We are a growers' co-operative that lends spraying machines to members whose plots are too small or steep for a tractor.
We need a small multi-rotor crop-spraying drone, built by our own workshop.

1. Volume: 60 a year.
2. It carries 5 litres and flies 9 minutes on one charge. Full, it weighs no more than 15 kg.
3. With rotors turning it is no more than 1.2 m wide or long. One person packs it without tools, spraying gear still on, into 900 x 700 x 700 mm.
4. If one motor or its controller stops with the tank full, it must still land under control.
5. It covers a strip 2 m wide from 1 m above the crop and empties the tank within 6 minutes. It uses our stock nozzles: G1/4 female, 80 degree fan, 0.5 litres a minute each at 2 bar. The fans must miss the landing gear.
6. It flies on our packs: 22.2 V, 16 Ah, 240 A, 52 x 165 x 102 mm, 1.95 kg, with two AS150U plugs. Later packs may be 60 mm wide and 180 mm long. Packs are changed without tools.
7. It is filled from a jug with the pack in place, through an opening of at least 30 mm. No more than 100 ml stays in the tank after draining.
8. It carries two satellite receivers with compasses (68 mm across, for an 8 mm tube), clear of the motor currents, and a pilot's camera that looks from straight ahead to straight down.
9. It takes a hand's 100 N pressing down at any motor, and a full-tank landing at three times its weight with one side touching first.
10. It works in spray mist, dust and sun, at 5 to 40 °C.
11. Build cost is to be 3,500 euros without the pack, and tooling 5,000 euros in all. The workshop does general machining and sheet metal, with two fitters. It cannot work carbon-fibre laminate.

---

**What the brief means in newtons**

At the 15 kg limit the machine weighs 147 N. I estimate 8.1 kg with pack and empty tank, so 13.1 kg or 129 N full. Three load cases size the frame:

- Flight: two rotors at full thrust, 74 N on one arm.
- Handling: 100 N down at a motor.
- Landing: 3 x 129 N on two legs, 193 N each.

**Eight rotors inside 1.2 m**

The motor-out rule and the width limit pull against each other. With 457 mm (18 inch) propellers and 30 mm between tips in the flat layouts:

| Layout | Length or width | One motor out |
|---|---|---|
| Four single rotors | 944 mm | falls |
| Six, flat | 1,431 mm | lands, but too large |
| Eight, flat | 1,633 mm | lands, but too large |
| Four pairs, one above the other | 1,055 mm as built | partner carries the arm |

Six flat rotors would fit with 380 mm propellers. With one out, its opposite must idle, and four discs a third smaller carry everything. That layout also needs six hinges, which costs more than four.

In pairs, each arm needs 147 / 4 = 37 N at the weight limit, and one rotor gives 37 N at peak torque. At the estimated weight it needs 32 N. All eight, less 15% for working in pairs, lift 8 x 37 x 0.85 = 252 N, nearly twice the full weight.

Hover takes 1,800 / 8 = 225 W a motor. I buy 700 W direct-drive motors, which hover at about 0.45 N m and peak at 0.8, with 40 A controllers.

**Arms that fold down and lock without play**

Folded sideways, the two arms on each side would lie on one line with pivots only 202 mm apart, and each is longer than that. They fold down 70 degrees instead. Lift then presses the arm's socket against the hinge fork, and the lock carries only weight and handling.

The lock sits 12 mm inboard of the pivot and the motor 278 mm outboard. A plain pin with 0.1 mm of clearance would let the rotor rock by 0.1 x 278 / 12 = 2.3 mm. A sprung bolt with a 5 degree sole takes that up. A hand's 100 N puts 100 x 278 / 12 = 2.3 kN on it. The socket's ears lie close inside the fork's cheeks, with 4 mm between their middles, so bending stays near 260 MPa at the bolt's cross hole. The 5 mm pivot pin sees about 450 MPa at its tapped end. Both are hardened 420 stainless, which yields above 1,000 MPa.

The arm is 25 x 23 mm aluminium tube. At the socket's mouth the same hand gives 100 x 234 / 435 mm³ = 54 MPa, against about 240.

The two body plates stand 35 mm apart and take the arm's moment as push and pull: 32.5 N m / 37 mm = 880 N each. I estimate 185 MPa around the fork screws, still to be tested. Ordinary 5052 sheet yields near there, so these plates are 7075-T6.

**Tank, pack and legs as one frame**

The tank hangs in the middle between the legs, with the pack on a deck above it, so balance barely shifts as it empties. Its straight part holds 3.1 litres, the pyramid bottom 1.75, and the spout and side ears about 0.5.

The legs lean out 24 degrees. If they hung from the body alone, a landing would put 193 x 0.225 = 43 N m into a 2 mm plate, far beyond yield. The deck therefore ties all four legs 124 mm lower down. The leg, 18 x 16 mm, then sees 193 x 170 / 215 mm³ = 153 MPa at the deck, against about 240. Its upper pin holes run fore and aft, where this bending is nil.

**Spray line**

Two nozzles give 1 litre a minute at 2 bar; one would take 10 minutes. They stand 770 mm apart. From 1 m the fans cover 0.77 + 2 x tan 40° = 2.45 m, where one central nozzle would cover 1.68. At skid height the fan's inner edge is about 310 mm from the middle and the skid's outer edge 290.

The liquid runs from tank through flow meter and a 2.5 litre a minute diaphragm pump to the boom. Hoses push into bought fittings.

**Power, leads and compasses**

Hover draws 1,800 / 22.2 = 81 A, shared by two 70 A plugs. Controllers sit in pairs inside the arm tubes, on an aluminium sled that sheds heat to the tube.

Leads cross the hinge over a 15 mm roller. Folding takes 1.22 rad x 9.1 mm = 11 mm of lead, and 17 mm lies in waves in the tube.

The receivers stand on masts on the rear arms, about 135 mm above the motor leads. They must also stand above the blades: a receiver reaches 56 mm out from the pivot, and the blade tips come in to 50.

**Pieces, at 60 machines a year**

| Pieces | Material | Process, and what it asks |
|---|---|---|
| Body plates | 7075-T6 | routed sheet; inside corners to suit a small cutter |
| Forks; sockets | 7075-T6; 6061-T6 | milled; pockets open to one side |
| Pivot pins, lock bolts | stainless 420 | turned, hardened, ground |
| Arms, legs, skids | 6061-T6 tube | sawn, cross-drilled in jigs |
| Motor plates, deck, pack guides | 5052-H32 | laser-cut; at most one bend |
| Side plates, tray, boom | phenolic laminate | routed, or sawn tube |
| Clamps on legs and boom, skid tees | PA12 | printed from powder; no tooling |
| Tank | HDPE | rotationally moulded; even wall, round corners |
| Neck and bosses | HDPE | turned, spin-welded |
| Skid buffers | EPDM | compression moulded |

A blow mould for the tank would use up the tooling money, and a tank welded from sheet would use up the fitters' time. Only tank and buffers have moulds.

**Building and servicing**

Tank, pump and deck go together first, then the landing gear. The body is built aside and bolted onto the legs. Boom and hoses follow and are tested with water. Arms are built aside and pinned in, leads are plugged, and the top plate closes the body. Propellers go on last.

Once the top plate is off, the leads are unplugged and one screw in the arm is out, a controller sled draws out of the arm's open end. The pack lifts 16 mm over its rear lip and slides out backwards.

**Check against the brief**

- 60 a year: suits these processes.
- 5 litres: met, about 5.35 to the roof.
- 9 minutes: to be tested. It uses 270 of 355 Wh. Ideal hover power when full is already about 1,160 W, so 1,800 W relies on the tank emptying in flight.
- 15 kg: met by estimate, 13.1 kg.
- 1.2 m: met, 1,055 mm.
- Packed size: met, about 810 x 570 x 600 mm. Blades must first be laid along their arms by hand; they then clear the deck by only about 6 mm.
- Motor out: to be tested. The margin is 37 N against 32, at peak torque.
- Strip: 2.45 m by geometry; to be tested in the downwash.
- Emptying: met, 5 minutes.
- Nozzles and fans: met; G1/4 male tube ends, and about 13 mm clear of the skids at the nearest point.
- Packs: met for both sizes, with straps and plugs worked by hand; guides and stop adjust far enough, but with a hex key. If both sizes will be in use at once, they need hand screws instead; the co-operative has yet to be asked. Ahead of today's pack, the pump's plug would stand over a 180 mm one of the same height, with only 6 mm left for a 10 mm lead. It therefore sits to the side, where the board reaches 50 - 60 / 2 = 20 mm past the wider pack, between a board post and a controller's socket. Its lead leaves 41 mm from the middle and clears that pack by 41 - 5 - 30 = 6 mm. Beside the hinge fork its opening would weaken the plate between fork screws and leg bolts. At 230 A peak the pack, good for 240 A, has little in hand: the peak must be measured before release, and the controllers' current limited if it comes out higher.
- Filling: met, 33 mm inside the strainer, behind the pack.
- Draining: met, about 35 ml left.
- Receivers: met in distance, about 135 mm above the motor leads; the compasses' error at full current is to be tested.
- Camera: missed straight down. It tilts the full 90 degrees, but looking straight down, the deck's front edge lies only 6 mm behind its axis and hides nearly half the picture. Before release it must stand further forward on a longer top plate, which may shake more; how far depends on the lens, and on the pack's stop, whose foot comes 8 mm ahead of the axis with a 180 mm pack, and is to be worked out.
- 100 N by hand: met in arm and lock; body plates to be tested.
- Landing: met in the legs; the nylon deck clamps and skid tees are to be tested, and so is the bottom plate, which still takes some bending when only one side touches.
- Mist, dust, sun and heat: to be tested. The controllers are potted and the board is lacquered after soldering, with its sockets masked, but the body is open and must not be hosed. Controllers should run about 25 K above the air.
- Cost and tooling: not costed; parts, hours and both moulds must be priced before release. Four hinges, stock tube, printed clamps and only two moulds serve them.

There is no stop button on the machine, and no fuse between pack and board. The radio cuts the motors, and the pack's plugs isolate them. A short in the pack's leads or on the board itself stays an open hazard: either a main fuse is added right at the pack, or the pack's own protection board must be shown to break it. A short in an arm could start a fire, so each controller has its own 40 A fuse, soldered to the board under the tray. Loaded to three quarters, it carries 30 A, so the peak of 230 / 8 = 29 A doesn't blow it before the machine is down. A dead short draws the pack's 240 A or more, six times its rating; that it breaks this cleanly is to be tested. If one blows, its rotor's partner must carry the arm, which the motor-out test has yet to show. The model doesn't yet have the camera further forward or the longer top plate.

design.py (build123d, millimetres) builds the pieces and their assembly, and ends with product, the parts list, where each made piece names the folder of its shop programs. Its other words: bodies: what moves as one, the first standing still; joins: how the copies of a body hold; joints: a tree, each at 0 in the pose drawn; stops: copies that meet at the end of a range; springs: their two ends; cables: drawn only; order: each copy with the way it comes from, and how far; show: about six seconds of the product at work; carries: the load of its use; yearly: how many are made in a year; spec: the ratings, loads, sizes and flows of such a product; drives: what moves each axis; tools: tool points with their payload; balances: it walks, flies, swims or balances. Part 1 of 4:

FILE: design.py
"""Five-litre crop-spraying drone with four coaxial rotor pairs on folding arms."""
from functools import cache
from math import cos, hypot, pi, radians, sin, sqrt, tan

from build123d import *


# Threads and their clearance holes
M3, M4, M3_CLEAR, M4_CLEAR, M4_CLOSE, CROSS_HOLE = 3, 4, 3.4, 4.5, 4.2, 3.2
G14_D, G14_PITCH = 13.16, 1.337  # G1/4, ISO 228
SMA_D, SMA_PITCH = 6.35, 0.706  # SMA bulkhead, 1/4-36 UNS

# Body: two plates with spacers and hinge forks between them
BODY_SHEET = "aluminium 7075-T6"
LAMINATE = "phenolic laminate"
TUBING, SHEET = "aluminium 6061-T6", "aluminium 5052-H32"
PLATE_T, FLOOR_Z, BODY_GAP = 2, 522, 35
ROOF_Z = FLOOR_Z + BODY_GAP
BODY_HALF, BODY_FLARE, CORNER_REACH, CORNER_HALF = 89, 60, 125, 11
SPACER_D, SPACER_TAP, SPACER_INNER, SPACER_OUTER = 6, 8, 39, 84
TAB_HALF, TAB_Y, DAMPER_X, DAMPER_YS, DAMPER_HOLE, DAMPER_H = 24, -119, 18, (-98, -113), 5, 8
SIGHT_D = 18
CHEVRONS = (((0, -60), (19, -32), (0, -46)), ((0, 33), (14, 65), (0, 55)))  # point, wing tip, notch

# Hinge: origin on the pivot, x along the arm
PIVOT_R, PIVOT_Z, DIHEDRAL = 143, 532.5, 3
FOLD = 70  # the stop comes before blades that lie along their arm reach the deck, and the lock catches there too
AZIMUTHS = {"front left": 225, "front right": 315, "rear left": 135, "rear right": 45}
FORK_W, FORK_GAP, FORK_REAR, FORK_WALL, CHEEK_TOP, SHOULDER = 30, 23, -52, -38, 22.5, 6
CHEEK_SEAM, SEAM_W, SEAM_DEPTH = ((-39, 26), (-39, -3), (-22, -3), (-15, -12)), 1, 0.5
CHEEK_SCREW_AT = (-31, 13)
FORK_SCREW_X, FORK_SCREW_Y, FORK_TAP = -47, 11, 11
WINDOW_W, WINDOW_H, WINDOW_Z, GROMMET_T = 17, 10, 4, 0.8  # the leads' way into the body
PIN_D, PIN_PLAY, PIN_HEAD_D, PIN_HEAD_H, PIN_TAP = 5, 0.06, 8, 2, 8  # the bushes close by a third of the play when pressed in
BUSH_D, BUSH_PRESS, BUSH_FLANGE_D, BUSH_FLANGE_T = 7, 0.02, 10, 0.5
ROLLER_D, ROLLER_L, ROLLER_PLAY = 15, 15, 0.1  # turns on the pin and keeps the leads to a bend of three diameters
TAIL_W, TAIL_GAP, TAIL_R, TAIL_REACH, TAIL_THROAT, HOOK_PLAY = 21.8, 15.2, 7, 22, 3.2, 0.25
LOCK_X, LOCK_Z, LOCK_D, LOCK_TRAVEL, LOCK_L, LOCK_END, LOCK_RELIEF = -12, 14, 7, 10, 30.4, 7.5, 1.6
LOCK_FLAT, WEDGE, LOCK_SLOT, TAKE_UP = 2.5, 5, 5.35, 2  # the wedge locks itself, and slides on to take up scatter and wear
KNOB_D, KNOB_L, KNOB_RECESS = 12, 10, 7
SPRING_D, SPRING_WIRE, SPRING_COILS, SPRING_FREE, GUIDE_L = 6, 0.6, 12, 32, 45
SPRING_FITTED = LOCK_X - LOCK_D / 2 - FORK_WALL
ARM_Z, SOCKET_D, SOCKET_SEAT, SOCKET_END, SOCKET_FLANGE, SOCKET_WAY = 7, 29, 14, 44, 4, 18
SOCKET_BACK, SOCKET_PLAY = ROLLER_D / 2 + 1, 0.1
DOG_D, DOG_L, DOG_SCREW_L, DOWEL_D, DOWEL_L, DOWEL_PLAY = 2.5, 1.25, 5, 3, 6, 0.1  # they clock tube and motors, and hold them on
RIDGE, MAST_X = 16.5, 22
LUG_W, LUG_FILLET, SLIT = 12, 6.2, 1.5
SOCKET_LUG, SOCKET_SCREW, SOCKET_SCREW_XS = 23.5, 19.5, (22, 37)

# Arm and motor mount: origin on the tube's axis between the motors
ARM_D, ARM_WALL, ARM_L, MOTOR_X = 25, 1, 300, 278
CLAMP_X, CLAMP_W, CLAMP_T, CLAMP_H, CLAMP_GAP, CLAMP_BOLT = 30, 40, 9, 14.5, 1, 16
MOUNT_L, MOUNT_W, SIDE_Y, SIDE_TAB_X, SIDE_TAB_W = 70, 42, 17.5, 16, 5
SLED_X, SLED_ENDS, SLED_H, SLED_WEB, SLED_NECK, SLED_PLAY = 227, (-24, 62), 12, 1.6, 9, 0.3
SLED_SCREW, SLED_TAP, ESC_SIZE, PHASE_X = 31, 4.8, (44, 16, 6.5), 52
MOTOR_D, MOTOR_H, MOTOR_PCD, MOTOR_FOOT, SHAFT_D = 58.5, 26, 25, 4.5, 5  # 5008 outrunner: four M3 on 25
MOTOR_SLOTS, MOTOR_POLES, BELL_WINDOWS, MOTOR_BEARING_ZS = 12, 14, 8, (1.5, 15)  # stator, magnets and bearings
HUB_D, HUB_T, HUB_BORE, HUB_SCREWS, CAP_T, CAP_BORE = 24, 5, 4, 12, 2.5, 4.1  # propeller seat: 4 mm centre, two M3 at 12
BLADE = (  # radius, chord ahead, chord behind, twist, thickness, rise
    (3, 9.5, 9.5, 0, 3.8, 0), (13, 9.5, 9.5, 1, 3.8, 0), (25, 11.5, 11.5, 15, 4.2, 0), (39, 17, 15.5, 24, 4.4, 0), (56, 22, 21, 23, 4, 0.3),
    (80, 22.5, 25, 18, 3.6, 1), (108, 21, 23.5, 13.5, 3.2, 1.7), (138, 18.5, 20.5, 10.5, 2.7, 2.5), (168, 16, 17, 8.5, 2.3, 3.3),
    (194, 13, 14, 7, 1.9, 4), (212, 10.5, 11, 6, 1.5, 4.6), (223, 7.5, 8.5, 6, 1.2, 5), (228.5, 2.5, 4.5, 6, 0.8, 5))
UPPER_ANGLES, LOWER_ANGLES = (40, -29, 59, -35), (97, 102, 134, 89)

# Satellite antennas
MAST_D, MAST_WALL, MAST_L, FOOT_D, FOOT_H, FOOT_SEAT, PUCK_D = 8, 1, 112, 11, 18, 6, 68
FOOT_L, FOOT_T, FOOT_SCREW_X = 28, 2.5, 10.5
MAST_TURNS, MAST_PIN_D, MAST_PIN_L, MAST_PIN_IN = (-45, 45), 2, 10, 6  # pins keep both compasses fore and aft

# Landing gear: a leg's origin lies on the skid's axis, z up the leg, x outward
TUBE_D, TUBE_WALL, SPLAY, LEG_Y, SKID_X, SKID_Z, SKID_L = 18, 1, 24, 60, 281, 15, 344
LEG_L, LEG_START, TEE_D, TEE_L, TEE_H, TEE_BOLT_Z = 528, 11, 25, 20, 28, 21
BUFFER_D, BUFFER_L, BUFFER_END = 30, 40, 8
LEG_RUN = (FLOOR_Z - PLATE_T - SKID_Z) / cos(radians(SPLAY))
LEG_SOCKET_D, LEG_SOCKET_L, LEG_LUG, LEG_SCREW, LEG_SCREW_Z, LEG_BOLT_XS, LEG_TAP = 24, 42, 20.5, 16.5, -35, (-14, -1), 8
LEG_SEAT = LEG_RUN - LEG_START - LEG_L
SAW_D, SAW_X, SAW_Z = 40, -27, -28  # where the slitting saw stops in the leg socket
COLLAR_WALL, COLLAR_PLAY, COLLAR_SLIT, COLLAR_SCREW = 3.5, 0.2, 2.5, 7
NUT_AF, NUT_POCKET, NUT_PLAY = 5.5, 2, 0.25
LEG_PIN_D, LEG_PIN_L, SOCKET_PIN_Z, DECK_PIN_Z, BOOM_PIN_Z = 3, 24, -24, 20, 10  # spring pins place socket and clamps on the leg

# Deck and battery
DECK_Z, DECK_HALF_X, DECK_HALF_Y, NOTCH_X, NOTCH_W, DECK_SLOT = 396, 115, 105, 92, 32, 18
DECK_BOLT_X, DECK_BOLT_Y, DECK_FOOT_T, DECK_COLLAR_SCREWS = 104, 28, 4, (4, 18)
BATTERY_SIZE, BATTERY_Y, BATTERY_PLAY, PAD_T = (52, 165, 102), 18.5, 1, 2
GUIDE_T, GUIDE_H, GUIDE_W, GUIDE_FOOT, GUIDE_YS, GUIDE_HOLE_X, GUIDE_HOLE_Y = 3, 70, 30, 29, (-47, 60), 23, 8
GUIDE_X, GUIDE_ROUNDS = BATTERY_SIZE[0] / 2 + BATTERY_PLAY + PAD_T, (5, 2)
GUIDE_TRAVEL, STOP_TRAVEL, CLINCH_HOLE = 8, 25, 4.2  # slots for packs up to 68 wide and 190 long
STOP_W, STOP_FOOT, STOP_HOLE_X, STOP_HOLE_Y = 40, 38, 33, 12
BATTERY_FRONT, BATTERY_REAR = BATTERY_Y - BATTERY_SIZE[1] / 2, BATTERY_Y + BATTERY_SIZE[1] / 2
STOP_Y = BATTERY_FRONT - BATTERY_PLAY / 2 - PAD_T
LIP_Y, LIP_W, LIP_H, LIP_RELIEF = BATTERY_REAR + PAD_T, 44, 12, 3  # the battery's home at the rear
STRAP_W, STRAP_T, STRAP_SLOT, STRAP_Z = 20, 1.2, (21, 3.5), 61.5

# Tank
TANK_TOP, TANK_KNEE, TANK_BOTTOM, TANK_WALL, TANK_ROUND = 390, 304, 196, 3, 8
TANK_W, TANK_L, SUMP_W, SUMP_L = 188, 210, 66, 52
EAR_X, EAR_W, EAR_TOP, EAR_KNEE, EAR_ROOT = 124, 88, 372, 343, 317
SPOUT_W, SPOUT_KNEE, SPOUT_ROOT = 80, 338, 318  # the filler at the rear, level with the crown
NECK_Y, NECK_D, NECK_H, NECK_BORE, NECK_PITCH = 148, 50, 17, 36, 3
SPOUT_Y, NECK_TOP = NECK_Y + SPOUT_W / 2, TANK_TOP + NECK_H
NECK_FLANGE_D, NECK_FLANGE_T, NECK_SPIGOT, NECK_ROOT, NECK_RELIEF = 60, 2, 42, 45.5, 5
STUD_D, STUD_T, STUD_SPIGOT, STUD_L, INSERT_D, INSERT_L, WELD_PLAY = 20, 4, 10, 12, 5, 8, 0.1  # welded bosses
HANGER_X, HANGER_Y, PUMP_STUD_X = 60, 85, 14
PORT_D, PORT_T, PORT_SPIGOT, PORT_RISE = 22, 6, 17, 17
BREATHER_AT = (-68, 28)  # lets air in as the pump draws, and out as the tank warms
GASKET_T, GASKET_SQUEEZE, STRAINER_T, STRAINER_SEAT = 3, 1, 1, 40  # a sponge gasket, which a hand squeezes

# Pump, meter, boom and nozzles
PUMP_AT, PUMP_W, PUMP_PORT, PUMP_FOOT_X, PUMP_FOOT_Y, PUMP_PLATE = (0, -38, 163), 44, 42, 28, 17, (68, 48, 2)
METER_AT, METER_HALF, METER_END = (146, 38, 157), 24, 22
SOCKET_DEPTH, RING_T = 12, 3  # push-in fittings, ISO 14743
BOOM_D, BOOM_Y, BOOM_Z, RAKE, COUPLER_X, COUPLER_L, NOZZLE_X = 16, 81, 235, 15, 240, 48, 385
HOSE_Z, HOSE_TEE_X, REDUCER_X, FITTING_HALF = 25, -135, 288, 18
DROP_D, DROP_TOP, DROP_L, DROP_COLLAR, END_SEAT = 14, 19, 100, 12, 11
DROP_WALL, DROP_THREAD, DROP_RELIEF_D, DROP_RELIEF_W = 3, 7, 11.2, 2  # G1/4 at both ends
SEAL_D, SEAL_T, SEAL_SQUEEZE, NOZZLE_TOP = 13, 1.5, 0.25, 12
WHIP_Z, WHIP_Y, WHIP_D, WHIP_L, WHIP_BEND = 356, 19, 10, 125, 28

# Electronics between the plates
BOARD_LIFT, BOARD_T, BOARD_ARM, BOARD_SIDE, BOARD_FRONT, BOARD_REAR = 3, 2, 33, 50, -80, 78
BOARD_Z = FLOOR_Z + BOARD_LIFT
POSTS = ((43, 0), (-43, 0), (0, 52), (0, -52))
POST_H, FOAM_T, PILOT_SIZE = 10, 2, (54, 38, 13)
TRAY_Z = BOARD_Z + BOARD_T + POST_H
OUTLET_R, OUTLET_Y, XT30_PITCH, XT30_PIN = 40, 9.5, 5, 1.9
FUSE_SIZE, FUSE_X = (10, 3, 3), -9  # one behind each controller's socket, in line with its positive pin
INLET_X, INLET_Y, INLET_PITCH, INLET_PIN = 18.5, 62, 15, 5
PUMP_SOCKET_AT, SIGNAL_X, SIGNAL_Y, VIDEO_AT = (41, -11), 16, -60, (42, 10.5)  # the pump's lead passes beside packs up to 60 wide
RADIO_X, RADIO_SIZE = 67, (24, 44, 12)
LEAD_PLUG, DATA_PLUG, SUPPLY_PLUG = (6.2, 4.2), (10, 4.2), (14, 5.4)  # JST GH 3-way and 6-way, CLIK-Mate 2.0 6-way
PLUG_DEPTH, PLUG_OUT, PLUG_GRIP, COAX_D, COAX_GRIP, LID_RECESS = 4, 3, 0.02, 2.4, 0.01, 0.4

# Camera
CAMERA_Z, CAMERA_Y, CAMERA_SIZE, CAMERA_ROLL, CAMERA_SWING = 503, -97, (40, 22, 22), 20, 25
YOKE_T, YOKE_PLAY, TRUNNION_D, CAMERA_TILT = 3, 0.1, 5, 90  # from straight ahead to straight down
CAMERA_PLATE_Z, CAMERA_SCREW_X, CAMERA_SCREW_Y = ROOF_Z - DAMPER_H - PLATE_T, 7, -105

CUT = Mode.SUBTRACT
BOTH = (1, -1)
CORNERS = [(x, y) for x in BOTH for y in BOTH]


def leg_x(z):
    """How far a leg's axis stands from the middle at height z."""
    return SKID_X - (z - SKID_Z) * tan(radians(SPLAY))


def swung(point, angle):
    """A point of a plane, turned about the origin."""
    c, s = cos(radians(angle)), sin(radians(angle))
    return (point[0] * c - point[1] * s, point[0] * s + point[1] * c)


SPACERS = [(x * SPACER_INNER, y * SPACER_INNER) for x, y in CORNERS] + [swung((SPACER_OUTER, 0), a) for a in (0, 90, 180, 270)]
FORK_BOLTS = [swung((PIVOT_R + FORK_SCREW_X, s * FORK_SCREW_Y), a) for a in AZIMUTHS.values() for s in BOTH]
LEG_BOLTS = [(x * (leg_x(FLOOR_Z - PLATE_T) + d), y * LEG_Y) for x, y in CORNERS for d in LEG_BOLT_XS]
DAMPERS = [(s * DAMPER_X, y) for s in BOTH for y in DAMPER_YS]
MOTOR_BOLTS = [swung((MOTOR_PCD / 2, 0), a) for a in (45, 135, 225, 315)]
CAP_HOLES = [swung((HUB_SCREWS / 2, 0), a) for a in (0, 90, 180, 270)]
DECK_BOLTS = [(x * DECK_BOLT_X, y * LEG_Y + s * DECK_BOLT_Y) for x, y in CORNERS for s in BOTH]
HANGERS = [(x * HANGER_X, y * HANGER_Y) for x, y in CORNERS]
GUIDE_BOLTS = [(x * (GUIDE_X + GUIDE_HOLE_X), y + s * GUIDE_HOLE_Y) for x in BOTH for y in GUIDE_YS for s in BOTH]
STOP_BOLTS = [(s * STOP_HOLE_Y, STOP_Y - STOP_HOLE_X) for s in BOTH]
PUMP_BOLTS = [(x * PUMP_FOOT_X, y * PUMP_FOOT_Y) for x, y in CORNERS]
PUMP_STUDS = [(s * PUMP_STUD_X, 0) for s in BOTH]


# ---- Features that many pieces share; each acts on the part being built

def rod(d, start, end, mode=Mode.ADD):
    """A round boss, or with CUT a hole, between two points."""
    way = Vector(end) - Vector(start)
    with Locations(Plane(start, z_dir=way)):
        Cylinder(d / 2, way.length, align=(Align.CENTER, Align.CENTER, Align.MIN), mode=mode)


def block(xs, ys, zs, radius=0, mode=Mode.ADD):
    """A block between two limits on each axis, its upright edges rounded."""
    with BuildSketch(Plane.XY.offset(zs[0])) as plan:
        with Locations((sum(xs) / 2, sum(ys) / 2)):
            size = (abs(xs[1] - xs[0]), abs(ys[1] - ys[0]))
            RectangleRounded(*size, radius) if radius else Rectangle(*size)
    extrude(plan.sketch, zs[1] - zs[0], mode=mode)


def outline(points, plane=Plane.XY):
    """A closed outline through (x, y) or (x, y, corner radius)."""
    with BuildSketch(plane) as sketch:
        with BuildLine():
            Polyline(*[p[:2] for p in points], close=True)
        make_face()
        for p in (p for p in points if len(p) > 2):
            fillet(sketch.vertices().sort_by_distance((*p[:2], 0))[0], p[2])
    return sketch.sketch


def mirrored(half):
    """The whole outline from its half on +x."""
    return [*half, *[(-p[0], *p[1:]) for p in reversed(half) if p[0]]]


def turned(profile, plane=Plane.XY, mode=Mode.ADD):
    """A body of revolution about the plane's normal, from (radius, height) corners."""
    section = outline(profile, Plane(plane.origin, x_dir=plane.x_dir, z_dir=-plane.y_dir))
    revolve(section, Axis(plane.origin, plane.z_dir), mode=mode)


def holes(d, points, z0, z1):
    with Locations(*[(*p, z0) for p in points]):
        Cylinder(d / 2, z1 - z0, align=(Align.CENTER, Align.CENTER, Align.MIN), mode=CUT)


def seat(d, depth, mouth, lead=0.5):
    """A bore with a lead-in, sunk behind the plane of its mouth."""
    turned([(0, 0), (d / 2 + lead, 0), (d / 2, -lead), (d / 2, -depth), (0, -depth)], mouth, CUT)


def nut_seat(d, z):
    """On the lug of a collar for a tube of diameter d, in the collar's own axes."""
    return Plane((d / 2 + COLLAR_SCREW, LUG_W / 2, z), x_dir=(0, 0, 1), z_dir=(0, 1, 0))


def collar(plane, d, z0, z1, screws):
    """The outside of a slit collar about the plane's normal, with its lug toward the plane's x and a pocket for each nut."""
    with Locations(plane):
        rod(d + 2 * COLLAR_WALL, (0, 0, z0), (0, 0, z1))
    reach = d / 2 + COLLAR_SCREW + 4.5
    lug = [(0, min(screws) - 5), (reach, min(screws) - 5, 4), (reach, max(screws) + 5, 4), (0, max(screws) + 5)]
    extrude(outline(lug, Plane(plane.origin, x_dir=plane.x_dir, z_dir=-plane.y_dir)), LUG_W / 2, both=True)
    for z in screws:
        with BuildSketch(Plane(plane.location * nut_seat(d, z).location)) as pocket:
            Circle(4.3)
            RegularPolygon((NUT_AF + NUT_PLAY) / 2, 6, major_radius=False, mode=CUT)
        extrude(pocket.sketch, NUT_POCKET)


def pin_hole(plane, z):
    """Across the plane's normal, for the spring pin that places a collar on its leg."""
    with Locations(plane):
        rod(LEG_PIN_D, (0, -LEG_PIN_L / 2 - 1, z), (0, LEG_PIN_L / 2 + 1, z), CUT)


def collar_bore(plane, d, z0, z1, screws, through=True):
    """Its bore with lead-ins, its slit and its screw holes."""
    r = (d + COLLAR_PLAY) / 2
    floor = [(0, z0 - 8), (r + 0.5, z0 - 8), (r + 0.5, z0), (r, z0 + 0.5)] if through else [(0, z0), (r, z0)]
    turned([*floor, (r, z1 - 0.5), (r + 0.5, z1), (0, z1)], plane, CUT)
    with Locations(plane):
        with Locations((d / 2 + 6, 0, (z0 + z1) / 2)):
            Box(16, COLLAR_SLIT, z1 - z0, mode=CUT)
        for z in screws:
            rod(M3_CLEAR, (d / 2 + COLLAR_SCREW, -LUG_W / 2, z), (d / 2 + COLLAR_SCREW, LUG_W / 2, z), CUT)


def tube(d, wall, length):
    with BuildPart() as part:
        with BuildSketch():
            Circle(d / 2)
            Circle(d / 2 - wall, mode=CUT)
        extrude(amount=length)
    return part.part


# ---- Body

def body_outline():
    tip = swung((CORNER_REACH, -CORNER_HALF), 45)
    quarter = [(BODY_HALF, BODY_FLARE, 40), (*tip, 3), (*tip[::-1], 3), (BODY_FLARE, BODY_HALF, 40)]
    return [(*swung(p, a), p[2]) for a in (0, 90, 180, 270) for p in quarter]


def make_top_plate():
    edge = body_outline()
    tab = [(-TAB_HALF, -BODY_HALF, 3), (-TAB_HALF, TAB_Y, 4), (TAB_HALF, TAB_Y, 4), (TAB_HALF, -BODY_HALF, 3)]
    with BuildPart() as part:
        extrude(outline(edge[:12] + tab + edge[12:]), PLATE_T, dir=(0, 0, 1))
        for point, tip, notch in CHEVRONS:
            extrude(outline(mirrored([(*point, 1), (*tip, 0.8), (*notch, 1)])), PLATE_T, dir=(0, 0, 1), mode=CUT)
        holes(SIGHT_D, [(0, 0)], 0, PLATE_T)
        holes(M3_CLEAR, SPACERS, 0, PLATE_T)
        holes(M4_CLOSE, FORK_BOLTS, 0, PLATE_T)
        holes(DAMPER_HOLE, DAMPERS, 0, PLATE_T)
    return part.part


def make_bottom_plate():
    x, y = PUMP_SOCKET_AT
    with BuildPart() as part:
        extrude(outline(body_outline()), PLATE_T, dir=(0, 0, 1))
        block((x - 8, x + 8), (y - 6, y + 6), (0, PLATE_T), 3, CUT)  # for the pump's socket
        holes(M3_CLEAR, SPACERS + list(POSTS), 0, PLATE_T)
        holes(M4_CLOSE, FORK_BOLTS, 0, PLATE_T)
        holes(M4_CLEAR, LEG_BOLTS, 0, PLATE_T)
    return part.part


def make_spacer():
    r = SPACER_D / 2
    with BuildPart() as part:
        turned([(0, 0), (r - 0.3, 0), (r, 0.3), (r, BODY_GAP - 0.3), (r - 0.3, BODY_GAP), (0, BODY_GAP)])
        holes(M3, [(0, 0)], 0, SPACER_TAP)
        holes(M3, [(0, 0)], BODY_GAP - SPACER_TAP, BODY_GAP)
        holes(2.5, [(0, 0)], 0, SPACER_TAP + 2)
        holes(2.5, [(0, 0)], BODY_GAP - SPACER_TAP - 2, BODY_GAP)
    return part.part


# ---- Hinge

FORK_LOW, FORK_HIGH = FLOOR_Z - PIVOT_Z, ROOF_Z - PIVOT_Z


def cheek_seam():
    with BuildLine(mode=Mode.PRIVATE) as seam:
        FilletPolyline(*CHEEK_SEAM, radius=4)
    return seam.wire()


def make_hinge_fork():
    """Lift presses the socket against the cheeks' front faces; folded, it lies against their undersides."""
    up, down = swung((SHOULDER, 0), DIHEDRAL), swung((SHOULDER, 0), DIHEDRAL - FOLD)
    brow = (up[0] - (CHEEK_TOP - up[1]) * tan(radians(DIHEDRAL)), CHEEK_TOP)
    chin = (down[0] - (down[1] - FORK_LOW) * tan(radians(FOLD - DIHEDRAL)), FORK_LOW)
    with BuildPart() as part:
        with BuildSketch(Plane.XZ) as side:
            with BuildLine():
                Polyline(down, chin, (FORK_REAR, FORK_LOW), (FORK_REAR, FORK_HIGH), (FORK_WALL, FORK_HIGH), (FORK_WALL, CHEEK_TOP), brow, up)
                ThreePointArc(up, swung((SHOULDER - 0.1, 0), DIHEDRAL - FOLD / 2), down)
            make_face()
            fillet(side.vertices().sort_by_distance((*brow, 0))[0], 2)
        extrude(amount=FORK_W / 2, both=True)
        block((FORK_WALL, 20), (-FORK_GAP / 2, FORK_GAP / 2), (FORK_LOW, FORK_HIGH), 4.2, CUT)
        with BuildSketch(Plane.XZ):
            Circle(PIN_D / 2)
            with Locations(CHEEK_SCREW_AT):
                Circle(M3 / 2)
            with Locations((LOCK_X + (TAKE_UP - LOCK_TRAVEL) / 2, LOCK_Z + LOCK_FLAT - LOCK_SLOT / 2)):
                RectangleRounded(LOCK_D + 0.8 + LOCK_TRAVEL + TAKE_UP, LOCK_SLOT, 1.6)
        extrude(amount=FORK_W / 2, both=True, mode=CUT)
        for s in BOTH:
            with BuildSketch(Plane.XZ.offset(s * FORK_W / 2)):
                trace(cheek_seam().edges(), SEAM_W)
            extrude(amount=SEAM_DEPTH, both=True, mode=CUT)
        with BuildSketch(Plane.YZ.offset(FORK_REAR)):
            with Locations((0, WINDOW_Z)):
                RectangleRounded(WINDOW_W, WINDOW_H, 3)
            with Locations((0, LOCK_Z)):
                Circle(CROSS_HOLE / 2)
        extrude(amount=FORK_WALL - FORK_REAR + 4, mode=CUT)
        screws = [(FORK_SCREW_X, s * FORK_SCREW_Y) for s in BOTH]
        for face, way in ((FORK_LOW, 1), (FORK_HIGH, -1)):
            holes(M4, screws, *sorted((face, face + way * (FORK_TAP - 1.5))))
            holes(3.3, screws, *sorted((face, face + way * (FORK_TAP + 1))))
    return part.part


def sole_z(x):
    """The lock bolt's sloping sole, from the bolt's axis."""
    return x * tan(radians(WEDGE)) - LOCK_FLAT


def tail_outline():
    """Open, the ledge lies under the bolt's sole; folded, the hook lies over its top. Between them the bolt rides on the rim."""
    far = 1.5 * TAIL_REACH
    tip, near = (swung((x, LOCK_Z + sole_z(x - LOCK_X)), -DIHEDRAL) for x in (-far, 0))
    root = near[1] + (SHOULDER - near[0]) * tan(radians(WEDGE - DIHEDRAL))
    hook, throat = (swung((x, LOCK_Z + LOCK_FLAT + HOOK_PLAY), FOLD - DIHEDRAL) for x in (-far, -TAIL_R))
    heel = (-TAIL_R * tan(radians((90 - FOLD + DIHEDRAL) / 2)), -TAIL_R)
    with BuildSketch(Plane.XZ) as tail:
        with BuildLine():
            Polyline((SHOULDER + 1, -TAIL_R), (SHOULDER + 1, root + 5), (SHOULDER, root + 5), (SHOULDER, root), tip, hook, throat, heel, close=True)
        make_face()
        Circle(TAIL_REACH, mode=Mode.INTERSECT)
        for corner, radius in (((SHOULDER, root), TAIL_THROAT), (throat, TAIL_THROAT), (heel, TAIL_R), (tip, 0.5), (hook, 0.5)):
            fillet(tail.vertices().sort_by_distance((*corner, 0))[0], radius)
    return tail.sketch


def lugged(d, reach, plane, turn):
    """A round section with a clamp lug that points at the angle turn."""
    with BuildSketch(plane) as section:
        Circle(d / 2)
        Rectangle(reach, LUG_W, align=(Align.MIN, Align.CENTER), rotation=turn)
        fillet([v for v in section.vertices() if abs(hypot(v.X, v.Y) - d / 2) < 0.01 and abs(abs(swung((v.X, v.Y), -turn)[1]) - LUG_W / 2) < 0.01], LUG_FILLET)
        fillet([v for v in section.vertices() if hypot(v.X, v.Y) > reach], 1)
    return section.sketch


def make_arm_socket():
    across = Plane((SHOULDER, 0, ARM_Z), x_dir=(0, 1, 0), z_dir=(1, 0, 0))
    flank = swung((SOCKET_D / 2, 0), 45)
    ridge = mirrored([(0, 0), flank, (SOCKET_D / sqrt(2) - RIDGE, RIDGE)])
    flange = mirrored([(LUG_W / 2 + 1, -SOCKET_LUG), (FORK_W / 2, -12, 3), (FORK_W / 2, 11, 3), (LUG_W / 2 + 1, RIDGE)])
    with BuildPart() as part:
        extrude(lugged(SOCKET_D, SOCKET_LUG, across, -90), SOCKET_END - SHOULDER, dir=(1, 0, 0))
        extrude(outline(ridge, across), SOCKET_END - SHOULDER, dir=(1, 0, 0))
        extrude(outline(flange, across), SOCKET_FLANGE, dir=(1, 0, 0))
        extrude(tail_outline(), TAIL_W / 2, both=True)
        block((-TAIL_REACH - 1, SOCKET_BACK), (-TAIL_GAP / 2, TAIL_GAP / 2), (ARM_Z - SOCKET_LUG, ARM_Z + RIDGE), mode=CUT)
        rod(BUSH_D, (0, -TAIL_W / 2, 0), (0, TAIL_W / 2, 0), CUT)
        seat(ARM_D + SOCKET_PLAY, SOCKET_END - SOCKET_SEAT, across.offset(SOCKET_END - SHOULDER))
        rod(SOCKET_WAY, (SOCKET_BACK - 0.5, 0, ARM_Z), (SOCKET_SEAT, 0, ARM_Z), CUT)
        block((SHOULDER, SOCKET_END), (-SLIT / 2, SLIT / 2), (ARM_Z - SOCKET_LUG, ARM_Z), mode=CUT)
        for x in SOCKET_SCREW_XS:
            rod(M3_CLEAR, (x, 0, ARM_Z - SOCKET_SCREW), (x, LUG_W, ARM_Z - SOCKET_SCREW), CUT)
            rod(M3, (x, 0, ARM_Z - SOCKET_SCREW), (x, -LUG_W, ARM_Z - SOCKET_SCREW), CUT)
        holes(M4, [(MAST_X, 0)], ARM_Z, ARM_Z + RIDGE)
        holes(M3, [(MAST_X + s * FOOT_SCREW_X, 0) for s in BOTH], ARM_Z, ARM_Z + RIDGE)
    return part.part


BUSH_L = (TAIL_W - TAIL_GAP) / 2


def make_pivot_bush():
    r, bore = (BUSH_D + BUSH_PRESS) / 2, PIN_D / 2
    with BuildPart() as part:
        turned([(bore, BUSH_FLANGE_T), (BUSH_FLANGE_D / 2, BUSH_FLANGE_T), (BUSH_FLANGE_D / 2, 0), (r, 0), (r, 0.3 - BUSH_L), (r - 0.3, -BUSH_L), (bore, -BUSH_L)])
    return part.part


def make_pivot_pin():
    r, head = (PIN_D - PIN_PLAY) / 2, PIN_HEAD_D / 2
    with BuildPart() as part:
        turned([(0, PIN_HEAD_H), (head - 0.8, PIN_HEAD_H), (head, PIN_HEAD_H - 0.8), (head, 0), (r, 0), (r, 0.3 - FORK_W), (r - 0.3, -FORK_W), (0, -FORK_W)])
        holes(M3, [(0, 0)], -FORK_W, PIN_TAP - FORK_W)
        holes(2.5, [(0, 0)], -FORK_W, PIN_TAP + 2 - FORK_W)
    return part.part


def make_lead_roller():
    r, bore, half = ROLLER_D / 2, (PIN_D + ROLLER_PLAY) / 2, ROLLER_L / 2
    with BuildPart() as part:
        turned([(bore, -half), (r - 0.5, -half), (r, 0.5 - half), (r, half - 0.5), (r - 0.5, half), (bore, half)])
    return part.part


def make_lock_bolt():
    """A wedge: its flat top bears in the fork's slots and its sole on the tail's ledge, each with its whole width."""
    half, end = LOCK_L / 2, LOCK_L / 2 + LOCK_END
    side = [(LOCK_D / 2, half), (1.5, half), (1.5, half + LOCK_RELIEF), (M4 / 2, half + LOCK_RELIEF), (M4 / 2, end - 0.5), (1.5, end), (0, end)]
    with BuildPart() as part:
        turned([*side, *[(r, -z) for r, z in reversed(side)]])
        extrude(outline([(-LOCK_D, sole_z(-LOCK_D)), (LOCK_D, sole_z(LOCK_D)), (LOCK_D, LOCK_FLAT), (-LOCK_D, LOCK_FLAT)]), end, both=True, mode=Mode.INTERSECT)
        rod(M3, (-LOCK_D, 0, 0), (LOCK_D, 0, 0), CUT)
    return part.part


def make_lock_knob():
    r = KNOB_D / 2
    with BuildPart() as part:
        turned([(M4 / 2, 0), (r - 1.5, 0), (r - 1.5, 3), (r, 4.5), (r, KNOB_L - 0.8), (r - 0.8, KNOB_L), (KNOB_RECESS / 2, KNOB_L), (KNOB_RECESS / 2, LOCK_END), (M4 / 2, LOCK_END)])
    return part.part


def make_fork_grommet():
    with BuildPart() as part:
        for margin, length, mode in ((0.8, -1, Mode.ADD), (0.05, FORK_WALL - FORK_REAR, Mode.ADD), (-GROMMET_T, FORK_WALL - FORK_REAR, CUT), (-GROMMET_T, -1, CUT)):
            with BuildSketch():
                RectangleRounded(WINDOW_W + 2 * margin, WINDOW_H + 2 * margin, 3 + margin)
            extrude(amount=length, mode=mode)
    return part.part


def make_socket_grommet():
    r, length = SOCKET_WAY / 2, SOCKET_SEAT - SOCKET_BACK
    with BuildPart() as part:
        turned([(r - GROMMET_T, 1), (r + 2, 1, 0.5), (r + 2, 0), (r + 0.05, 0), (r + 0.05, -length), (r - GROMMET_T, -length)])
    return part.part


def make_lock_spring():
    return tube(SPRING_D, SPRING_WIRE, SPRING_FITTED)


# ---- Arm and motor mount

SLED_HOLE_Z = SLED_X + SLED_SCREW - SOCKET_SEAT
CLOCKING_HOLES = ((DOG_D + DOWEL_PLAY, MAST_X - SOCKET_SEAT), (DOWEL_D + DOWEL_PLAY, MOTOR_X - CLAMP_X - SOCKET_SEAT))  # diameter, place along the tube


def make_arm_tube():
    """Two holes in line on its top square the motors to the hinge."""
    with BuildPart() as part:
        add(tube(ARM_D, ARM_WALL, ARM_L))
        rod(M3_CLEAR, (0, 0, SLED_HOLE_Z), (ARM_D, 0, SLED_HOLE_Z), CUT)
        for d, z in CLOCKING_HOLES:
            rod(d, (0, 0, z), (0, ARM_D, z), CUT)
    return part.part


def make_clamp_half():
    with BuildPart() as part:
        with BuildSketch():
            with Locations((0, (CLAMP_H + CLAMP_GAP / 2) / 2)):
                RectangleRounded(CLAMP_W, CLAMP_H - CLAMP_GAP / 2, 1)
            Circle(ARM_D / 2, mode=CUT)
        extrude(amount=CLAMP_T / 2, both=True)
        for s in BOTH:
            rod(M3_CLEAR, (s * CLAMP_BOLT, 0, 0), (s * CLAMP_BOLT, CLAMP_H, 0), CUT)
        rod(DOWEL_D, (0, 0, 0), (0, CLAMP_H, 0), CUT)
    return part.part


def make_motor_plate():
    with BuildPart() as part:
        with BuildSketch():
            RectangleRounded(MOUNT_L, MOUNT_W, 4)
            Circle(6, mode=CUT)
            with GridLocations(2 * SIDE_TAB_X, 2 * SIDE_Y, 2, 2):
                SlotOverall(SIDE_TAB_W + 1.9, PLATE_T + 0.2, mode=CUT)
        extrude(amount=PLATE_T)
        holes(M3_CLEAR, MOTOR_BOLTS + [(x * CLAMP_X, y * CLAMP_BOLT) for x, y in CORNERS], 0, PLATE_T)
    return part.part


def make_side_plate():
    """An X whose four feet stand in slots of the motor plates."""
    h, a, b = CLAMP_H - 0.25, SIDE_TAB_X + SIDE_TAB_W / 2, SIDE_TAB_X - SIDE_TAB_W / 2
    quarter = [(a + 5, h - 2, 1), (a + 5, h), (a, h, 0.8), (a, CLAMP_H + PLATE_T), (b, CLAMP_H + PLATE_T), (b, h, 0.8), (b - 3, h), (0, 5, 2)]
    half = [*[(p[0], -p[1], *p[2:]) for p in reversed(quarter)], (8, 0, 2), *quarter]
    with BuildPart() as part:
        extrude(outline(mirrored(half)), PLATE_T, dir=(0, 0, 1))
    return part.part


def sled_channel():
    """Wide for a controller and for its phase socket, narrow beside the screw; in plan, x across the arm and y along it."""
    wide, half = ESC_SIZE[1] / 2 + 0.2, SLED_SCREW - ESC_SIZE[0] / 2 - 3.5
    neck = [(wide, SLED_SCREW - half, 2.7), (SLED_NECK / 2, SLED_SCREW - half), (SLED_NECK / 2, SLED_SCREW + half), (wide, SLED_SCREW + half, 2.7)]
    return mirrored([(wide, SLED_ENDS[0] - 8), *neck, (wide, SLED_ENDS[1] + 8)])


def make_controller_sled():
    """Carries two speed controllers, z along the arm; unplugged, it draws out of the tube's open end with its leads. Heat-conducting paste
    fills its play, so the metal tube and motor mount, in the rotors' wash, shed the pair's 13 W of hover at a rise of 25 K."""
    r, (start, end) = (ARM_D - 2 * ARM_WALL - SLED_PLAY) / 2, SLED_ENDS
    with BuildPart() as part:
        turned([(0, start), (r - 0.5, start), (r, start + 0.5), (r, end - 0.5), (r - 0.5, end), (0, end)])
        block((-r - 1, r + 1), (-SLED_H / 2, SLED_H / 2), SLED_ENDS, mode=Mode.INTERSECT)
        for s in BOTH:
            extrude(outline(sled_channel(), Plane.XZ.offset(s * SLED_WEB / 2)), SLED_H, dir=(0, -s, 0), mode=CUT)
        rod(M3, (r, 0, SLED_SCREW), (r - SLED_TAP, 0, SLED_SCREW), CUT)
        rod(2.5, (r, 0, SLED_SCREW), (r - SLED_TAP - 1, 0, SLED_SCREW), CUT)
    return part.part


def make_speed_controller():
    length, width, height = ESC_SIZE
    with BuildPart() as part:
        block((-length / 2, length / 2), (-width / 2, width / 2), (0, height), 1.5)
        with GridLocations(8, 0, 5, 1):
            with Locations((0, 0, height)):
                Box(1.5, width, 1.6, mode=CUT)
    return part.part


def make_motor_base():
    with BuildPart() as part:
        low, high = MOTOR_BEARING_ZS
        turned([(5.5, 0), (16.5, 0), (16.5, MOTOR_FOOT), (8, MOTOR_FOOT), (8, 9.5), (7, 9.5), (7, high + 5), (5.5, high + 5), (5.5, high), (4.5, high), (4.5, low + 5), (5.5, low + 5)])
        block((14, 18), (-5, 5), (0, MOTOR_FOOT))
        holes(M3, MOTOR_BOLTS, 0, MOTOR_FOOT)
    return part.part


@cache
def make_motor_stator():
    tooth = [swung((12, 0), -15), (12, -2), (23, -2), swung((23.6, 0), -12), swung((25, 0), -12), (25, 0), swung((25, 0), 12), swung((23.6, 0), 12), (23, 2), (12, 2)]
    with BuildPart() as part:
        extrude(outline([swung(p, k * 360 / MOTOR_SLOTS) for k in range(MOTOR_SLOTS) for p in tooth], Plane.XY.offset(9.5)), 8, dir=(0, 0, 1))
        holes(14, [(0, 0)], 9.5, 17.5)
    return part.part


def make_motor_winding():
    with BuildPart() as coil:
        for x, half in ((13.5, 3.2), (22.6, 5)):
            with BuildSketch(Plane((x, 0, 13.1), x_dir=(0, 1, 0), z_dir=(1, 0, 0))):
                RectangleRounded(2 * half, 13.8, 2.5)
        loft()
        block((12, 24), (-2, 2), (9.5, 17.5), mode=CUT)
    with BuildPart() as part:
        turned([(12.3, 7), (14.2, 7), (14.2, 9), (12.3, 9)])
        with PolarLocations(0, MOTOR_SLOTS):
            add(coil.part)
    return part.part


def make_motor_bearing():
    """Size 685, 5 x 11 x 5, with two shields."""
    bore = SHAFT_D / 2 + 0.02
    with BuildPart() as part:
        turned([(bore, 0), (3.4, 0), (3.4, 0.3), (4.7, 0.3), (4.7, 0), (5.5, 0), (5.5, 5), (4.7, 5), (4.7, 4.7), (3.4, 4.7), (3.4, 5), (bore, 5)])
    return part.part


def make_motor_bell():
    r = MOTOR_D / 2
    window = [(13, -1.8, 1), (24, -6.5, 1.5), (24, 6.5, 1.5), (13, 1.8, 1)]
    with BuildPart() as part:
        turned([(SHAFT_D / 2, 20.05), (3.4, 20.05), (3.4, 21), (25.8, 21), (25.8, 18.5), (27.5, 18.5), (27.5, 20), (r, 20), (r, 21.2), (r - 3, 22.8), (10, 25), (10, MOTOR_H), (SHAFT_D / 2, MOTOR_H)])
        for k in range(BELL_WINDOWS):
            extrude(outline(window, Plane.XY.offset(20).rotated((0, 0, (k + 0.5) * 360 / BELL_WINDOWS))), 7, dir=(0, 0, 1), mode=CUT)
        holes(M3, [(s * HUB_SCREWS / 2, 0) for s in BOTH], 20, MOTOR_H)
    return part.part


def make_motor_ring():
    with BuildPart() as part:
        turned([(27.5, 6), (MOTOR_D / 2, 6), (MOTOR_D / 2, 20), (27.5, 20)])
    return part.part


def make_motor_magnets():
    with BuildPart() as part:
        turned([(25.4, 9), (27.5, 9), (27.5, 18.5), (25.4, 18.5)])
        with Locations((0, 0, 14)):
            with PolarLocations(26, MOTOR_POLES):
                Box(2, 2, 12, mode=CUT)
    return part.part


def make_motor_shaft():
    r, top = SHAFT_D / 2, MOTOR_H + HUB_T + 2
    with BuildPart() as part:
        turned([(0, 0.1), (r, 0.1), (r, 0.7), (2, 0.7), (2, 1.4), (r, 1.4), (r, MOTOR_H), (HUB_BORE / 2 - 0.02, MOTOR_H), (HUB_BORE / 2 - 0.02, top - 0.4), (1.6, top), (0, top)])
    return part.part


def make_motor_clip():
    with BuildPart() as part:
        turned([(2, 0.7), (4.3, 0.7), (4.3, 1.4), (2, 1.4)])
        block((0, 5), (-1.6, 1.6), (0, 2), mode=CUT)
    return part.part


@cache
def make_upper_propeller():
    """18 x 5.5 inch, clockwise from above."""
    back, face = ((0, 0), (0.08, 0.4), (0.35, 0.62), (0.7, 0.45), (1, 0.1)), ((0, 0), (0.08, -0.28), (0.35, -0.35), (0.7, -0.2), (1, -0.1))
    with BuildPart() as blade:
        for r, ahead, behind, twist, thick, rise in BLADE:
            with BuildSketch(Plane((r, 0, HUB_T / 2 + rise - 0.5), x_dir=(0, 1, 0), z_dir=(1, 0, 0))):
                with BuildLine():
                    sides = [[Vector(*swung((u * (ahead + behind) - ahead, v * thick), -twist)) for u, v in side] for side in (back, face)]
                    for points in sides:
                        add(Edge.make_spline(points, parameters=[0, 1, 2, 3, 4]))
                    Line(sides[0][-1], sides[1][-1])
                make_face()
        loft()
    with BuildPart() as part:
        rod(HUB_D, (0, 0, 0), (0, 0, HUB_T))
        with PolarLocations(0, 2):
            add(blade.part)
        holes(HUB_BORE, [(0, 0)], 0, HUB_T)
        holes(3.2, [(s * HUB_SCREWS / 2, 0) for s in BOTH], 0, HUB_T)
    return part.part


def make_lower_propeller():
    """Anticlockwise, hung under its motor with the cambered face up."""
    with BuildPart() as part:
        add(make_upper_propeller())
        mirror(about=Plane.XY.offset(HUB_T / 2), mode=Mode.REPLACE)
    return part.part


def make_propeller_cap():
    r = HUB_D / 2
    with BuildPart() as part:
        turned([(CAP_BORE / 2, 0), (r, 0), (r, CAP_T - 1), (r - 1, CAP_T), (CAP_BORE / 2, CAP_T)])
        holes(CROSS_HOLE, CAP_HOLES, 0, CAP_T)
    return part.part


# ---- Satellite antennas

def make_mast_foot():
    """Bolted to the arm socket's ridge; one cross hole serves the left arm and the other the right."""
    with BuildPart() as part:
        with BuildSketch():
            SlotOverall(FOOT_L, FOOT_D)
        extrude(amount=FOOT_T)
        rod(FOOT_D, (0, 0, 0), (0, 0, FOOT_H))
        seat(MAST_D + 0.1, FOOT_H - FOOT_SEAT, Plane.XY.offset(FOOT_H), 0.3)
        holes(CROSS_HOLE, [(s * FOOT_SCREW_X, 0) for s in BOTH], 0, FOOT_T)
        for a in MAST_TURNS:
            rod(MAST_PIN_D, *[(*swung((s * FOOT_D, 0), a), FOOT_SEAT + MAST_PIN_IN) for s in BOTH], CUT)
    return part.part


MAST_PIN_ZS = (MAST_PIN_IN, MAST_L - MAST_PIN_IN)


def make_mast():
    with BuildPart() as part:
        add(tube(MAST_D, MAST_WALL, MAST_L))
        for z in MAST_PIN_ZS:
            rod(MAST_PIN_D, (-MAST_D, 0, z), (MAST_D, 0, z), CUT)
    return part.part


def make_satellite_antenna():
    r = PUCK_D / 2
    with BuildPart() as part:
        turned([(0, 0), (MAST_D / 2 + 0.05, 0), (MAST_D / 2 + 0.05, -10), (6, -10), (7, -2, 1), (r - 8, -2, 10), (r, 2, 3), (r, 7.5, 3), (r - 10, 11), (r - 11, 13, 1), (12, 14.5, 60), (0, 14.5)])
        rod(MAST_PIN_D, (-MAST_D, 0, -MAST_PIN_IN), (MAST_D, 0, -MAST_PIN_IN), CUT)
    return part.part


# ---- Landing gear

def make_leg_socket():
    level = Plane((0, 0, 0), x_dir=(cos(radians(SPLAY)), 0, -sin(radians(SPLAY))), z_dir=(sin(radians(SPLAY)), 0, cos(radians(SPLAY))))
    with BuildPart() as part:
        extrude(lugged(LEG_SOCKET_D, LEG_LUG, Plane.XY.offset(-LEG_SOCKET_L), 180), LEG_SOCKET_L + 12, dir=(0, 0, 1))
        split(bisect_by=level, keep=Keep.BOTTOM)
        seat(TUBE_D + SOCKET_PLAY, LEG_SOCKET_L - LEG_SEAT, Plane((0, 0, -LEG_SOCKET_L), z_dir=(0, 0, -1)))
        with BuildSketch(Plane.XZ):
            with Locations((SAW_X, SAW_Z - 20)):
                SlotCenterToCenter(40, SAW_D, rotation=90)
        extrude(amount=SLIT / 2, both=True, mode=CUT)
        rod(M3_CLEAR, (-LEG_SCREW, 0, LEG_SCREW_Z), (-LEG_SCREW, -LUG_W, LEG_SCREW_Z), CUT)
        rod(M3, (-LEG_SCREW, 0, LEG_SCREW_Z), (-LEG_SCREW, LUG_W, LEG_SCREW_Z), CUT)
        pin_hole(Plane.XY, SOCKET_PIN_Z)
        with Locations(level):
            holes(M4, [(x, 0) for x in LEG_BOLT_XS], -LEG_TAP, 0)
            holes(3.3, [(x, 0) for x in LEG_BOLT_XS], -LEG_TAP - 1.5, 0)
    return part.part


def up_leg(z):
    """How far from its foot a leg's axis passes the height z."""
    return (z - SKID_Z) / cos(radians(SPLAY)) - LEG_START


LEG_HOLES = (  # diameter, way, place along the leg
    (CROSS_HOLE, (1, 0), TEE_BOLT_Z - LEG_START), (LEG_PIN_D, (1, 0), up_leg(BOOM_Z) + BOOM_PIN_Z),
    (LEG_PIN_D, (0, 1), up_leg(DECK_Z) + DECK_PIN_Z), (LEG_PIN_D, (0, 1), up_leg(FLOOR_Z - PLATE_T) + SOCKET_PIN_Z))


def make_leg():
    with BuildPart() as part:
        add(tube(TUBE_D, TUBE_WALL, LEG_L))
        for d, (x, y), z in LEG_HOLES:
            rod(d, (-x * TUBE_D, -y * TUBE_D, z), (x * TUBE_D, y * TUBE_D, z), CUT)
    return part.part


def make_skid():
    with BuildPart() as part:
        add(tube(TUBE_D, TUBE_WALL, SKID_L))
        for s in BOTH:
            rod(CROSS_HOLE, (-TUBE_D, 0, SKID_L / 2 + s * LEG_Y), (TUBE_D, 0, SKID_L / 2 + s * LEG_Y), CUT)
    return part.part


def make_skid_tee():
    r, bore = TEE_D / 2, TUBE_D + 0.3
    with BuildPart() as part:
        turned([(0, -TEE_L / 2), (r, -TEE_L / 2, 1), (r, TEE_L / 2, 1), (0, TEE_L / 2)], Plane.XZ)
        turned([(0, 2), (TEE_L / 2 - 0.5, 2), (r - 0.7, LEG_START), (r - 0.7, TEE_H, 1), (0, TEE_H)])
        for z in (0, TEE_BOLT_Z):
            rod(8, (-r - 0.2, 0, z), (r + 0.2, 0, z))
            rod(M3_CLEAR, (-r - 1, 0, z), (r + 1, 0, z), CUT)
        for s in BOTH:
            seat(bore, TEE_L, Plane((0, s * TEE_L / 2, 0), z_dir=(0, s, 0)))
            rod(bore + 1, (0, s * TEE_L / 2, 0), (0, s * TEE_L, 0), CUT)
        seat(bore, TEE_H - LEG_START, Plane.XY.offset(TEE_H))
    return part.part

def make_buffer():
    r, bore = BUFFER_D / 2, TUBE_D / 2 - 0.2
    with BuildPart() as part:
        turned([(0, 0), (bore, 0), (bore, BUFFER_END + 1 - BUFFER_L), (bore + 1, BUFFER_END - BUFFER_L), (r - 2.5, BUFFER_END - BUFFER_L, 1), (r, -26, 2),
                (r, -20), (r - 1, -19), (r, -18), (r, -8), (r - 1, -7), (r, -6), (r, BUFFER_END, 7), (0, BUFFER_END)])
    return part.part


# ---- Deck and battery

ALONG_LEG = Plane((0, 0, 0), x_dir=(cos(radians(SPLAY)), 0, sin(radians(SPLAY))), z_dir=(-sin(radians(SPLAY)), 0, cos(radians(SPLAY))))


def make_deck_clamp():
    x = DECK_BOLT_X - leg_x(DECK_Z)
    with BuildPart() as part:
        block((x - 11, x + 7), (-DECK_BOLT_Y - 7, DECK_BOLT_Y + 7), (0, DECK_FOOT_T), 5)
        extrude(outline(mirrored([(DECK_BOLT_Y - 6, DECK_FOOT_T - 1), (DECK_BOLT_Y - 6, DECK_FOOT_T), (8, 16)]), Plane.YZ.offset(x - 2)), 5, dir=(1, 0, 0))
        collar(ALONG_LEG, TUBE_D, -4, 26, DECK_COLLAR_SCREWS)
        collar_bore(ALONG_LEG, TUBE_D, -4, 26, DECK_COLLAR_SCREWS)
        pin_hole(ALONG_LEG, DECK_PIN_Z)
        holes(M4_CLEAR, [(x, s * DECK_BOLT_Y) for s in BOTH], 0, DECK_FOOT_T)
    return part.part


def deck_plan(end):
    """The flat deck, whose tongue for the lip runs to y = end."""
    x, a, b = DECK_HALF_X, LEG_Y + NOTCH_W / 2, LEG_Y - NOTCH_W / 2
    quarter = [(NOTCH_X + 8, DECK_SLOT / 2, 4), (x, DECK_SLOT / 2, 4), (x, b, 3), (NOTCH_X, b, 4), (NOTCH_X, a, 4), (x, a, 3), (x, DECK_HALF_Y, 4)]
    root, side = LIP_Y - 2 * PLATE_T, LIP_W / 2 + LIP_RELIEF
    tongue = [(side, DECK_HALF_Y, 2), (side, root, 1), (LIP_W / 2, root, 1), (LIP_W / 2, end)]
    with BuildPart() as plan:
        extrude(outline(mirrored([*[(p[0], -p[1], p[2]) for p in reversed(quarter)], *quarter, *tongue])), PLATE_T, dir=(0, 0, 1))
        holes(M4_CLEAR, DECK_BOLTS + HANGERS, 0, PLATE_T)
        holes(CLINCH_HOLE, GUIDE_BOLTS + STOP_BOLTS, 0, PLATE_T)
        holes(PORT_D + 3, [BREATHER_AT], 0, PLATE_T)
    return plan.part


def make_deck():
    t = PLATE_T
    with BuildPart() as part:
        add(deck_plan(LIP_Y - t))
        lip = [(LIP_Y - t - 1, 0), (LIP_Y + t, 0, 2 * t), (LIP_Y + t, t + LIP_H), (LIP_Y, t + LIP_H), (LIP_Y, t, t), (LIP_Y - t - 1, t)]
        extrude(outline(lip, Plane.YZ), LIP_W / 2, both=True)
        fillet(part.edges().filter_by(Axis.Y).group_by(Axis.Z)[-1], GUIDE_ROUNDS[1])
    return part.part


def slotted_angle(t, height, foot, width, rounds, hole, travel):
    """Bent from sheet, its upright on x = 0; the two slots in its foot run from hole toward the upright."""
    with BuildPart() as part:
        extrude(outline([(0, 0, 2 * t), (foot, 0), (foot, t), (t, t, t), (t, height), (0, height)], Plane.XZ), width / 2, both=True)
        fillet(part.edges().filter_by(Axis.X).group_by(Axis.Z)[-1], rounds[0])
        fillet(part.edges().filter_by(Axis.Z).group_by(Axis.X)[-1], rounds[1])
        with BuildSketch():
            with Locations(*[(hole[0] - travel / 2, s * hole[1]) for s in BOTH]):
                SlotCenterToCenter(travel, M3_CLEAR)
        extrude(amount=t, mode=CUT)
    return part.part


GUIDE = (GUIDE_T, GUIDE_H, GUIDE_FOOT, GUIDE_W, GUIDE_ROUNDS, (GUIDE_HOLE_X, GUIDE_HOLE_Y), GUIDE_TRAVEL)
STOP = (PLATE_T, LIP_H, STOP_FOOT, STOP_W, (2, 2), (STOP_HOLE_X, STOP_HOLE_Y), STOP_TRAVEL)


def make_battery_guide():
    with BuildPart() as part:
        add(slotted_angle(*GUIDE))
        with BuildSketch(Plane.YZ):
            with Locations((0, STRAP_Z - STRAP_SLOT[1] / 2)):
                RectangleRounded(*STRAP_SLOT, 0.5)
        extrude(amount=GUIDE_T, mode=CUT)
    return part.part


def make_battery_stop():
    """Set against the pack's front end."""
    return slotted_angle(*STOP)


def make_battery_pad():
    with BuildPart() as part:
        block((-22, 22), (-75, 75), (0, PAD_T), 4)
    return part.part


def make_guide_pad():
    """Keeps the battery's soft side off the guide."""
    with BuildPart() as part:
        block((1 - GUIDE_W / 2, GUIDE_W / 2 - 1), (8, STRAP_Z - STRAP_SLOT[1] - 2), (0, PAD_T), 3)
    return part.part


def make_end_pad():
    """Keeps the battery's ends off lip and stop."""
    with BuildPart() as part:
        block((2 - STOP_W / 2, STOP_W / 2 - 2), (2 * PLATE_T, LIP_H), (0, PAD_T), 2)
    return part.part


def make_battery():
    width, length, height = BATTERY_SIZE
    with BuildPart() as part:
        block((-width / 2, width / 2), (-length / 2, length / 2), (0, height))
        fillet(part.edges(), 4)
    return part.part


def make_battery_strap():
    """Over the pack; each end goes through a guide's slot and back onto itself."""
    x, top, t, out = BATTERY_SIZE[0] / 2, PAD_T + BATTERY_SIZE[2], STRAP_T, GUIDE_X + GUIDE_T
    end = [(x, STRAP_Z - t, 2), (out + t, STRAP_Z - t, t), (out + t, GUIDE_H + 0.3), (x + 2 * t, GUIDE_H + 14), (x + 2 * t, top - 6), (x + t, top - 6)]
    with BuildPart() as part:
        extrude(outline([*[(-p[0], *p[1:]) for p in [*end, (x + t, top + t, 4 + t)]], (x + t, top + t, 4 + t), *reversed(end), (x, top, 4), (-x, top, 4)], Plane.XZ), STRAP_W / 2, both=True)
        for s in BOTH:
            extrude(outline([(s * (x + t), STRAP_Z), (s * out, STRAP_Z), (s * out, GUIDE_H), (s * (x + t), GUIDE_H + 14)], Plane.XZ), STRAP_W, both=True, mode=CUT)
    return part.part


# ---- Tank

def port_plane(way, half_top, half_bottom):
    """On a sloping face of the tank's bottom, just above the floor; the normal points out."""
    slope = (Vector(way) * (half_top - half_bottom) / 2 + Vector(0, 0, TANK_KNEE - TANK_BOTTOM)).normalized()
    normal = Vector(way) * slope.Z - Vector(0, 0, slope.dot(Vector(way)))
    return Plane(Vector(way) * half_bottom / 2 + Vector(0, 0, TANK_BOTTOM) + slope * PORT_RISE, x_dir=slope.cross(normal), z_dir=normal)


PORTS = OUTLET, DRAIN, VENT = port_plane((0, 1, 0), TANK_L, SUMP_L), port_plane((-1, 0, 0), TANK_W, SUMP_W), Plane((*BREATHER_AT, TANK_TOP))


@cache
def tank_skin():
    with BuildPart() as spout:
        with BuildSketch(Plane.XY.offset(SPOUT_ROOT)):
            with Locations((0, NECK_Y / 2)):
                SlotCenterToCenter(NECK_Y, SPOUT_W, rotation=90)
        extrude(amount=TANK_TOP - SPOUT_ROOT)
        split(bisect_by=Plane((0, TANK_L / 2, SPOUT_ROOT), z_dir=(0, SPOUT_ROOT - SPOUT_KNEE, SPOUT_Y - TANK_L / 2)))
    with BuildPart() as skin:
        for plane, top, bottom, mode in ((Plane.XZ, TANK_W, SUMP_W, Mode.ADD), (Plane.YZ, TANK_L, SUMP_L, Mode.INTERSECT)):
            extrude(outline(mirrored([(bottom / 2, TANK_BOTTOM), (top / 2, TANK_KNEE), (top / 2, TANK_TOP)]), plane), TANK_L, both=True, mode=mode)
        extrude(outline(mirrored([(TANK_W / 2, EAR_ROOT), (EAR_X, EAR_KNEE), (EAR_X, EAR_TOP)]), Plane.XZ), EAR_W / 2, both=True)
        add(spout.part)
        fillet(skin.edges(), TANK_ROUND)
    return skin.part


@cache
def tank_room():
    return tank_skin().solid().offset_3d(None, -TANK_WALL, kind=Kind.INTERSECTION)


def make_tank():
    with BuildPart() as part:
        add(tank_skin())
        add(tank_room(), mode=CUT)
        holes(NECK_SPIGOT, [(0, NECK_Y)], TANK_TOP - 5, TANK_TOP)
        holes(STUD_SPIGOT, HANGERS, TANK_TOP - 5, TANK_TOP)
        holes(STUD_SPIGOT, PUMP_STUDS, TANK_BOTTOM, TANK_BOTTOM + 5)
        for port in PORTS:
            rod(PORT_SPIGOT, port.offset(1).origin, port.offset(-4).origin, CUT)
    return part.part


def make_filler_neck():
    """Spin-welded into the spout; M50 x 3 for the cap. The strainer lies sunk, so that the gasket seals on the neck itself."""
    bore, spigot, root, r, t = NECK_BORE / 2, (NECK_SPIGOT - WELD_PLAY) / 2, NECK_ROOT / 2, NECK_D / 2, NECK_FLANGE_T
    with BuildPart() as part:
        turned([(bore, -TANK_WALL), (spigot - 0.5, -TANK_WALL), (spigot, 0.5 - TANK_WALL), (spigot, 0), (NECK_FLANGE_D / 2, 0), (NECK_FLANGE_D / 2, t), (root, t),
                (root, t + NECK_RELIEF), (r, t + NECK_RELIEF), (r, NECK_H - 2), (r - 2, NECK_H),
                (STRAINER_SEAT / 2, NECK_H), (STRAINER_SEAT / 2, NECK_H - STRAINER_T), (bore, NECK_H - STRAINER_T)])
    return part.part
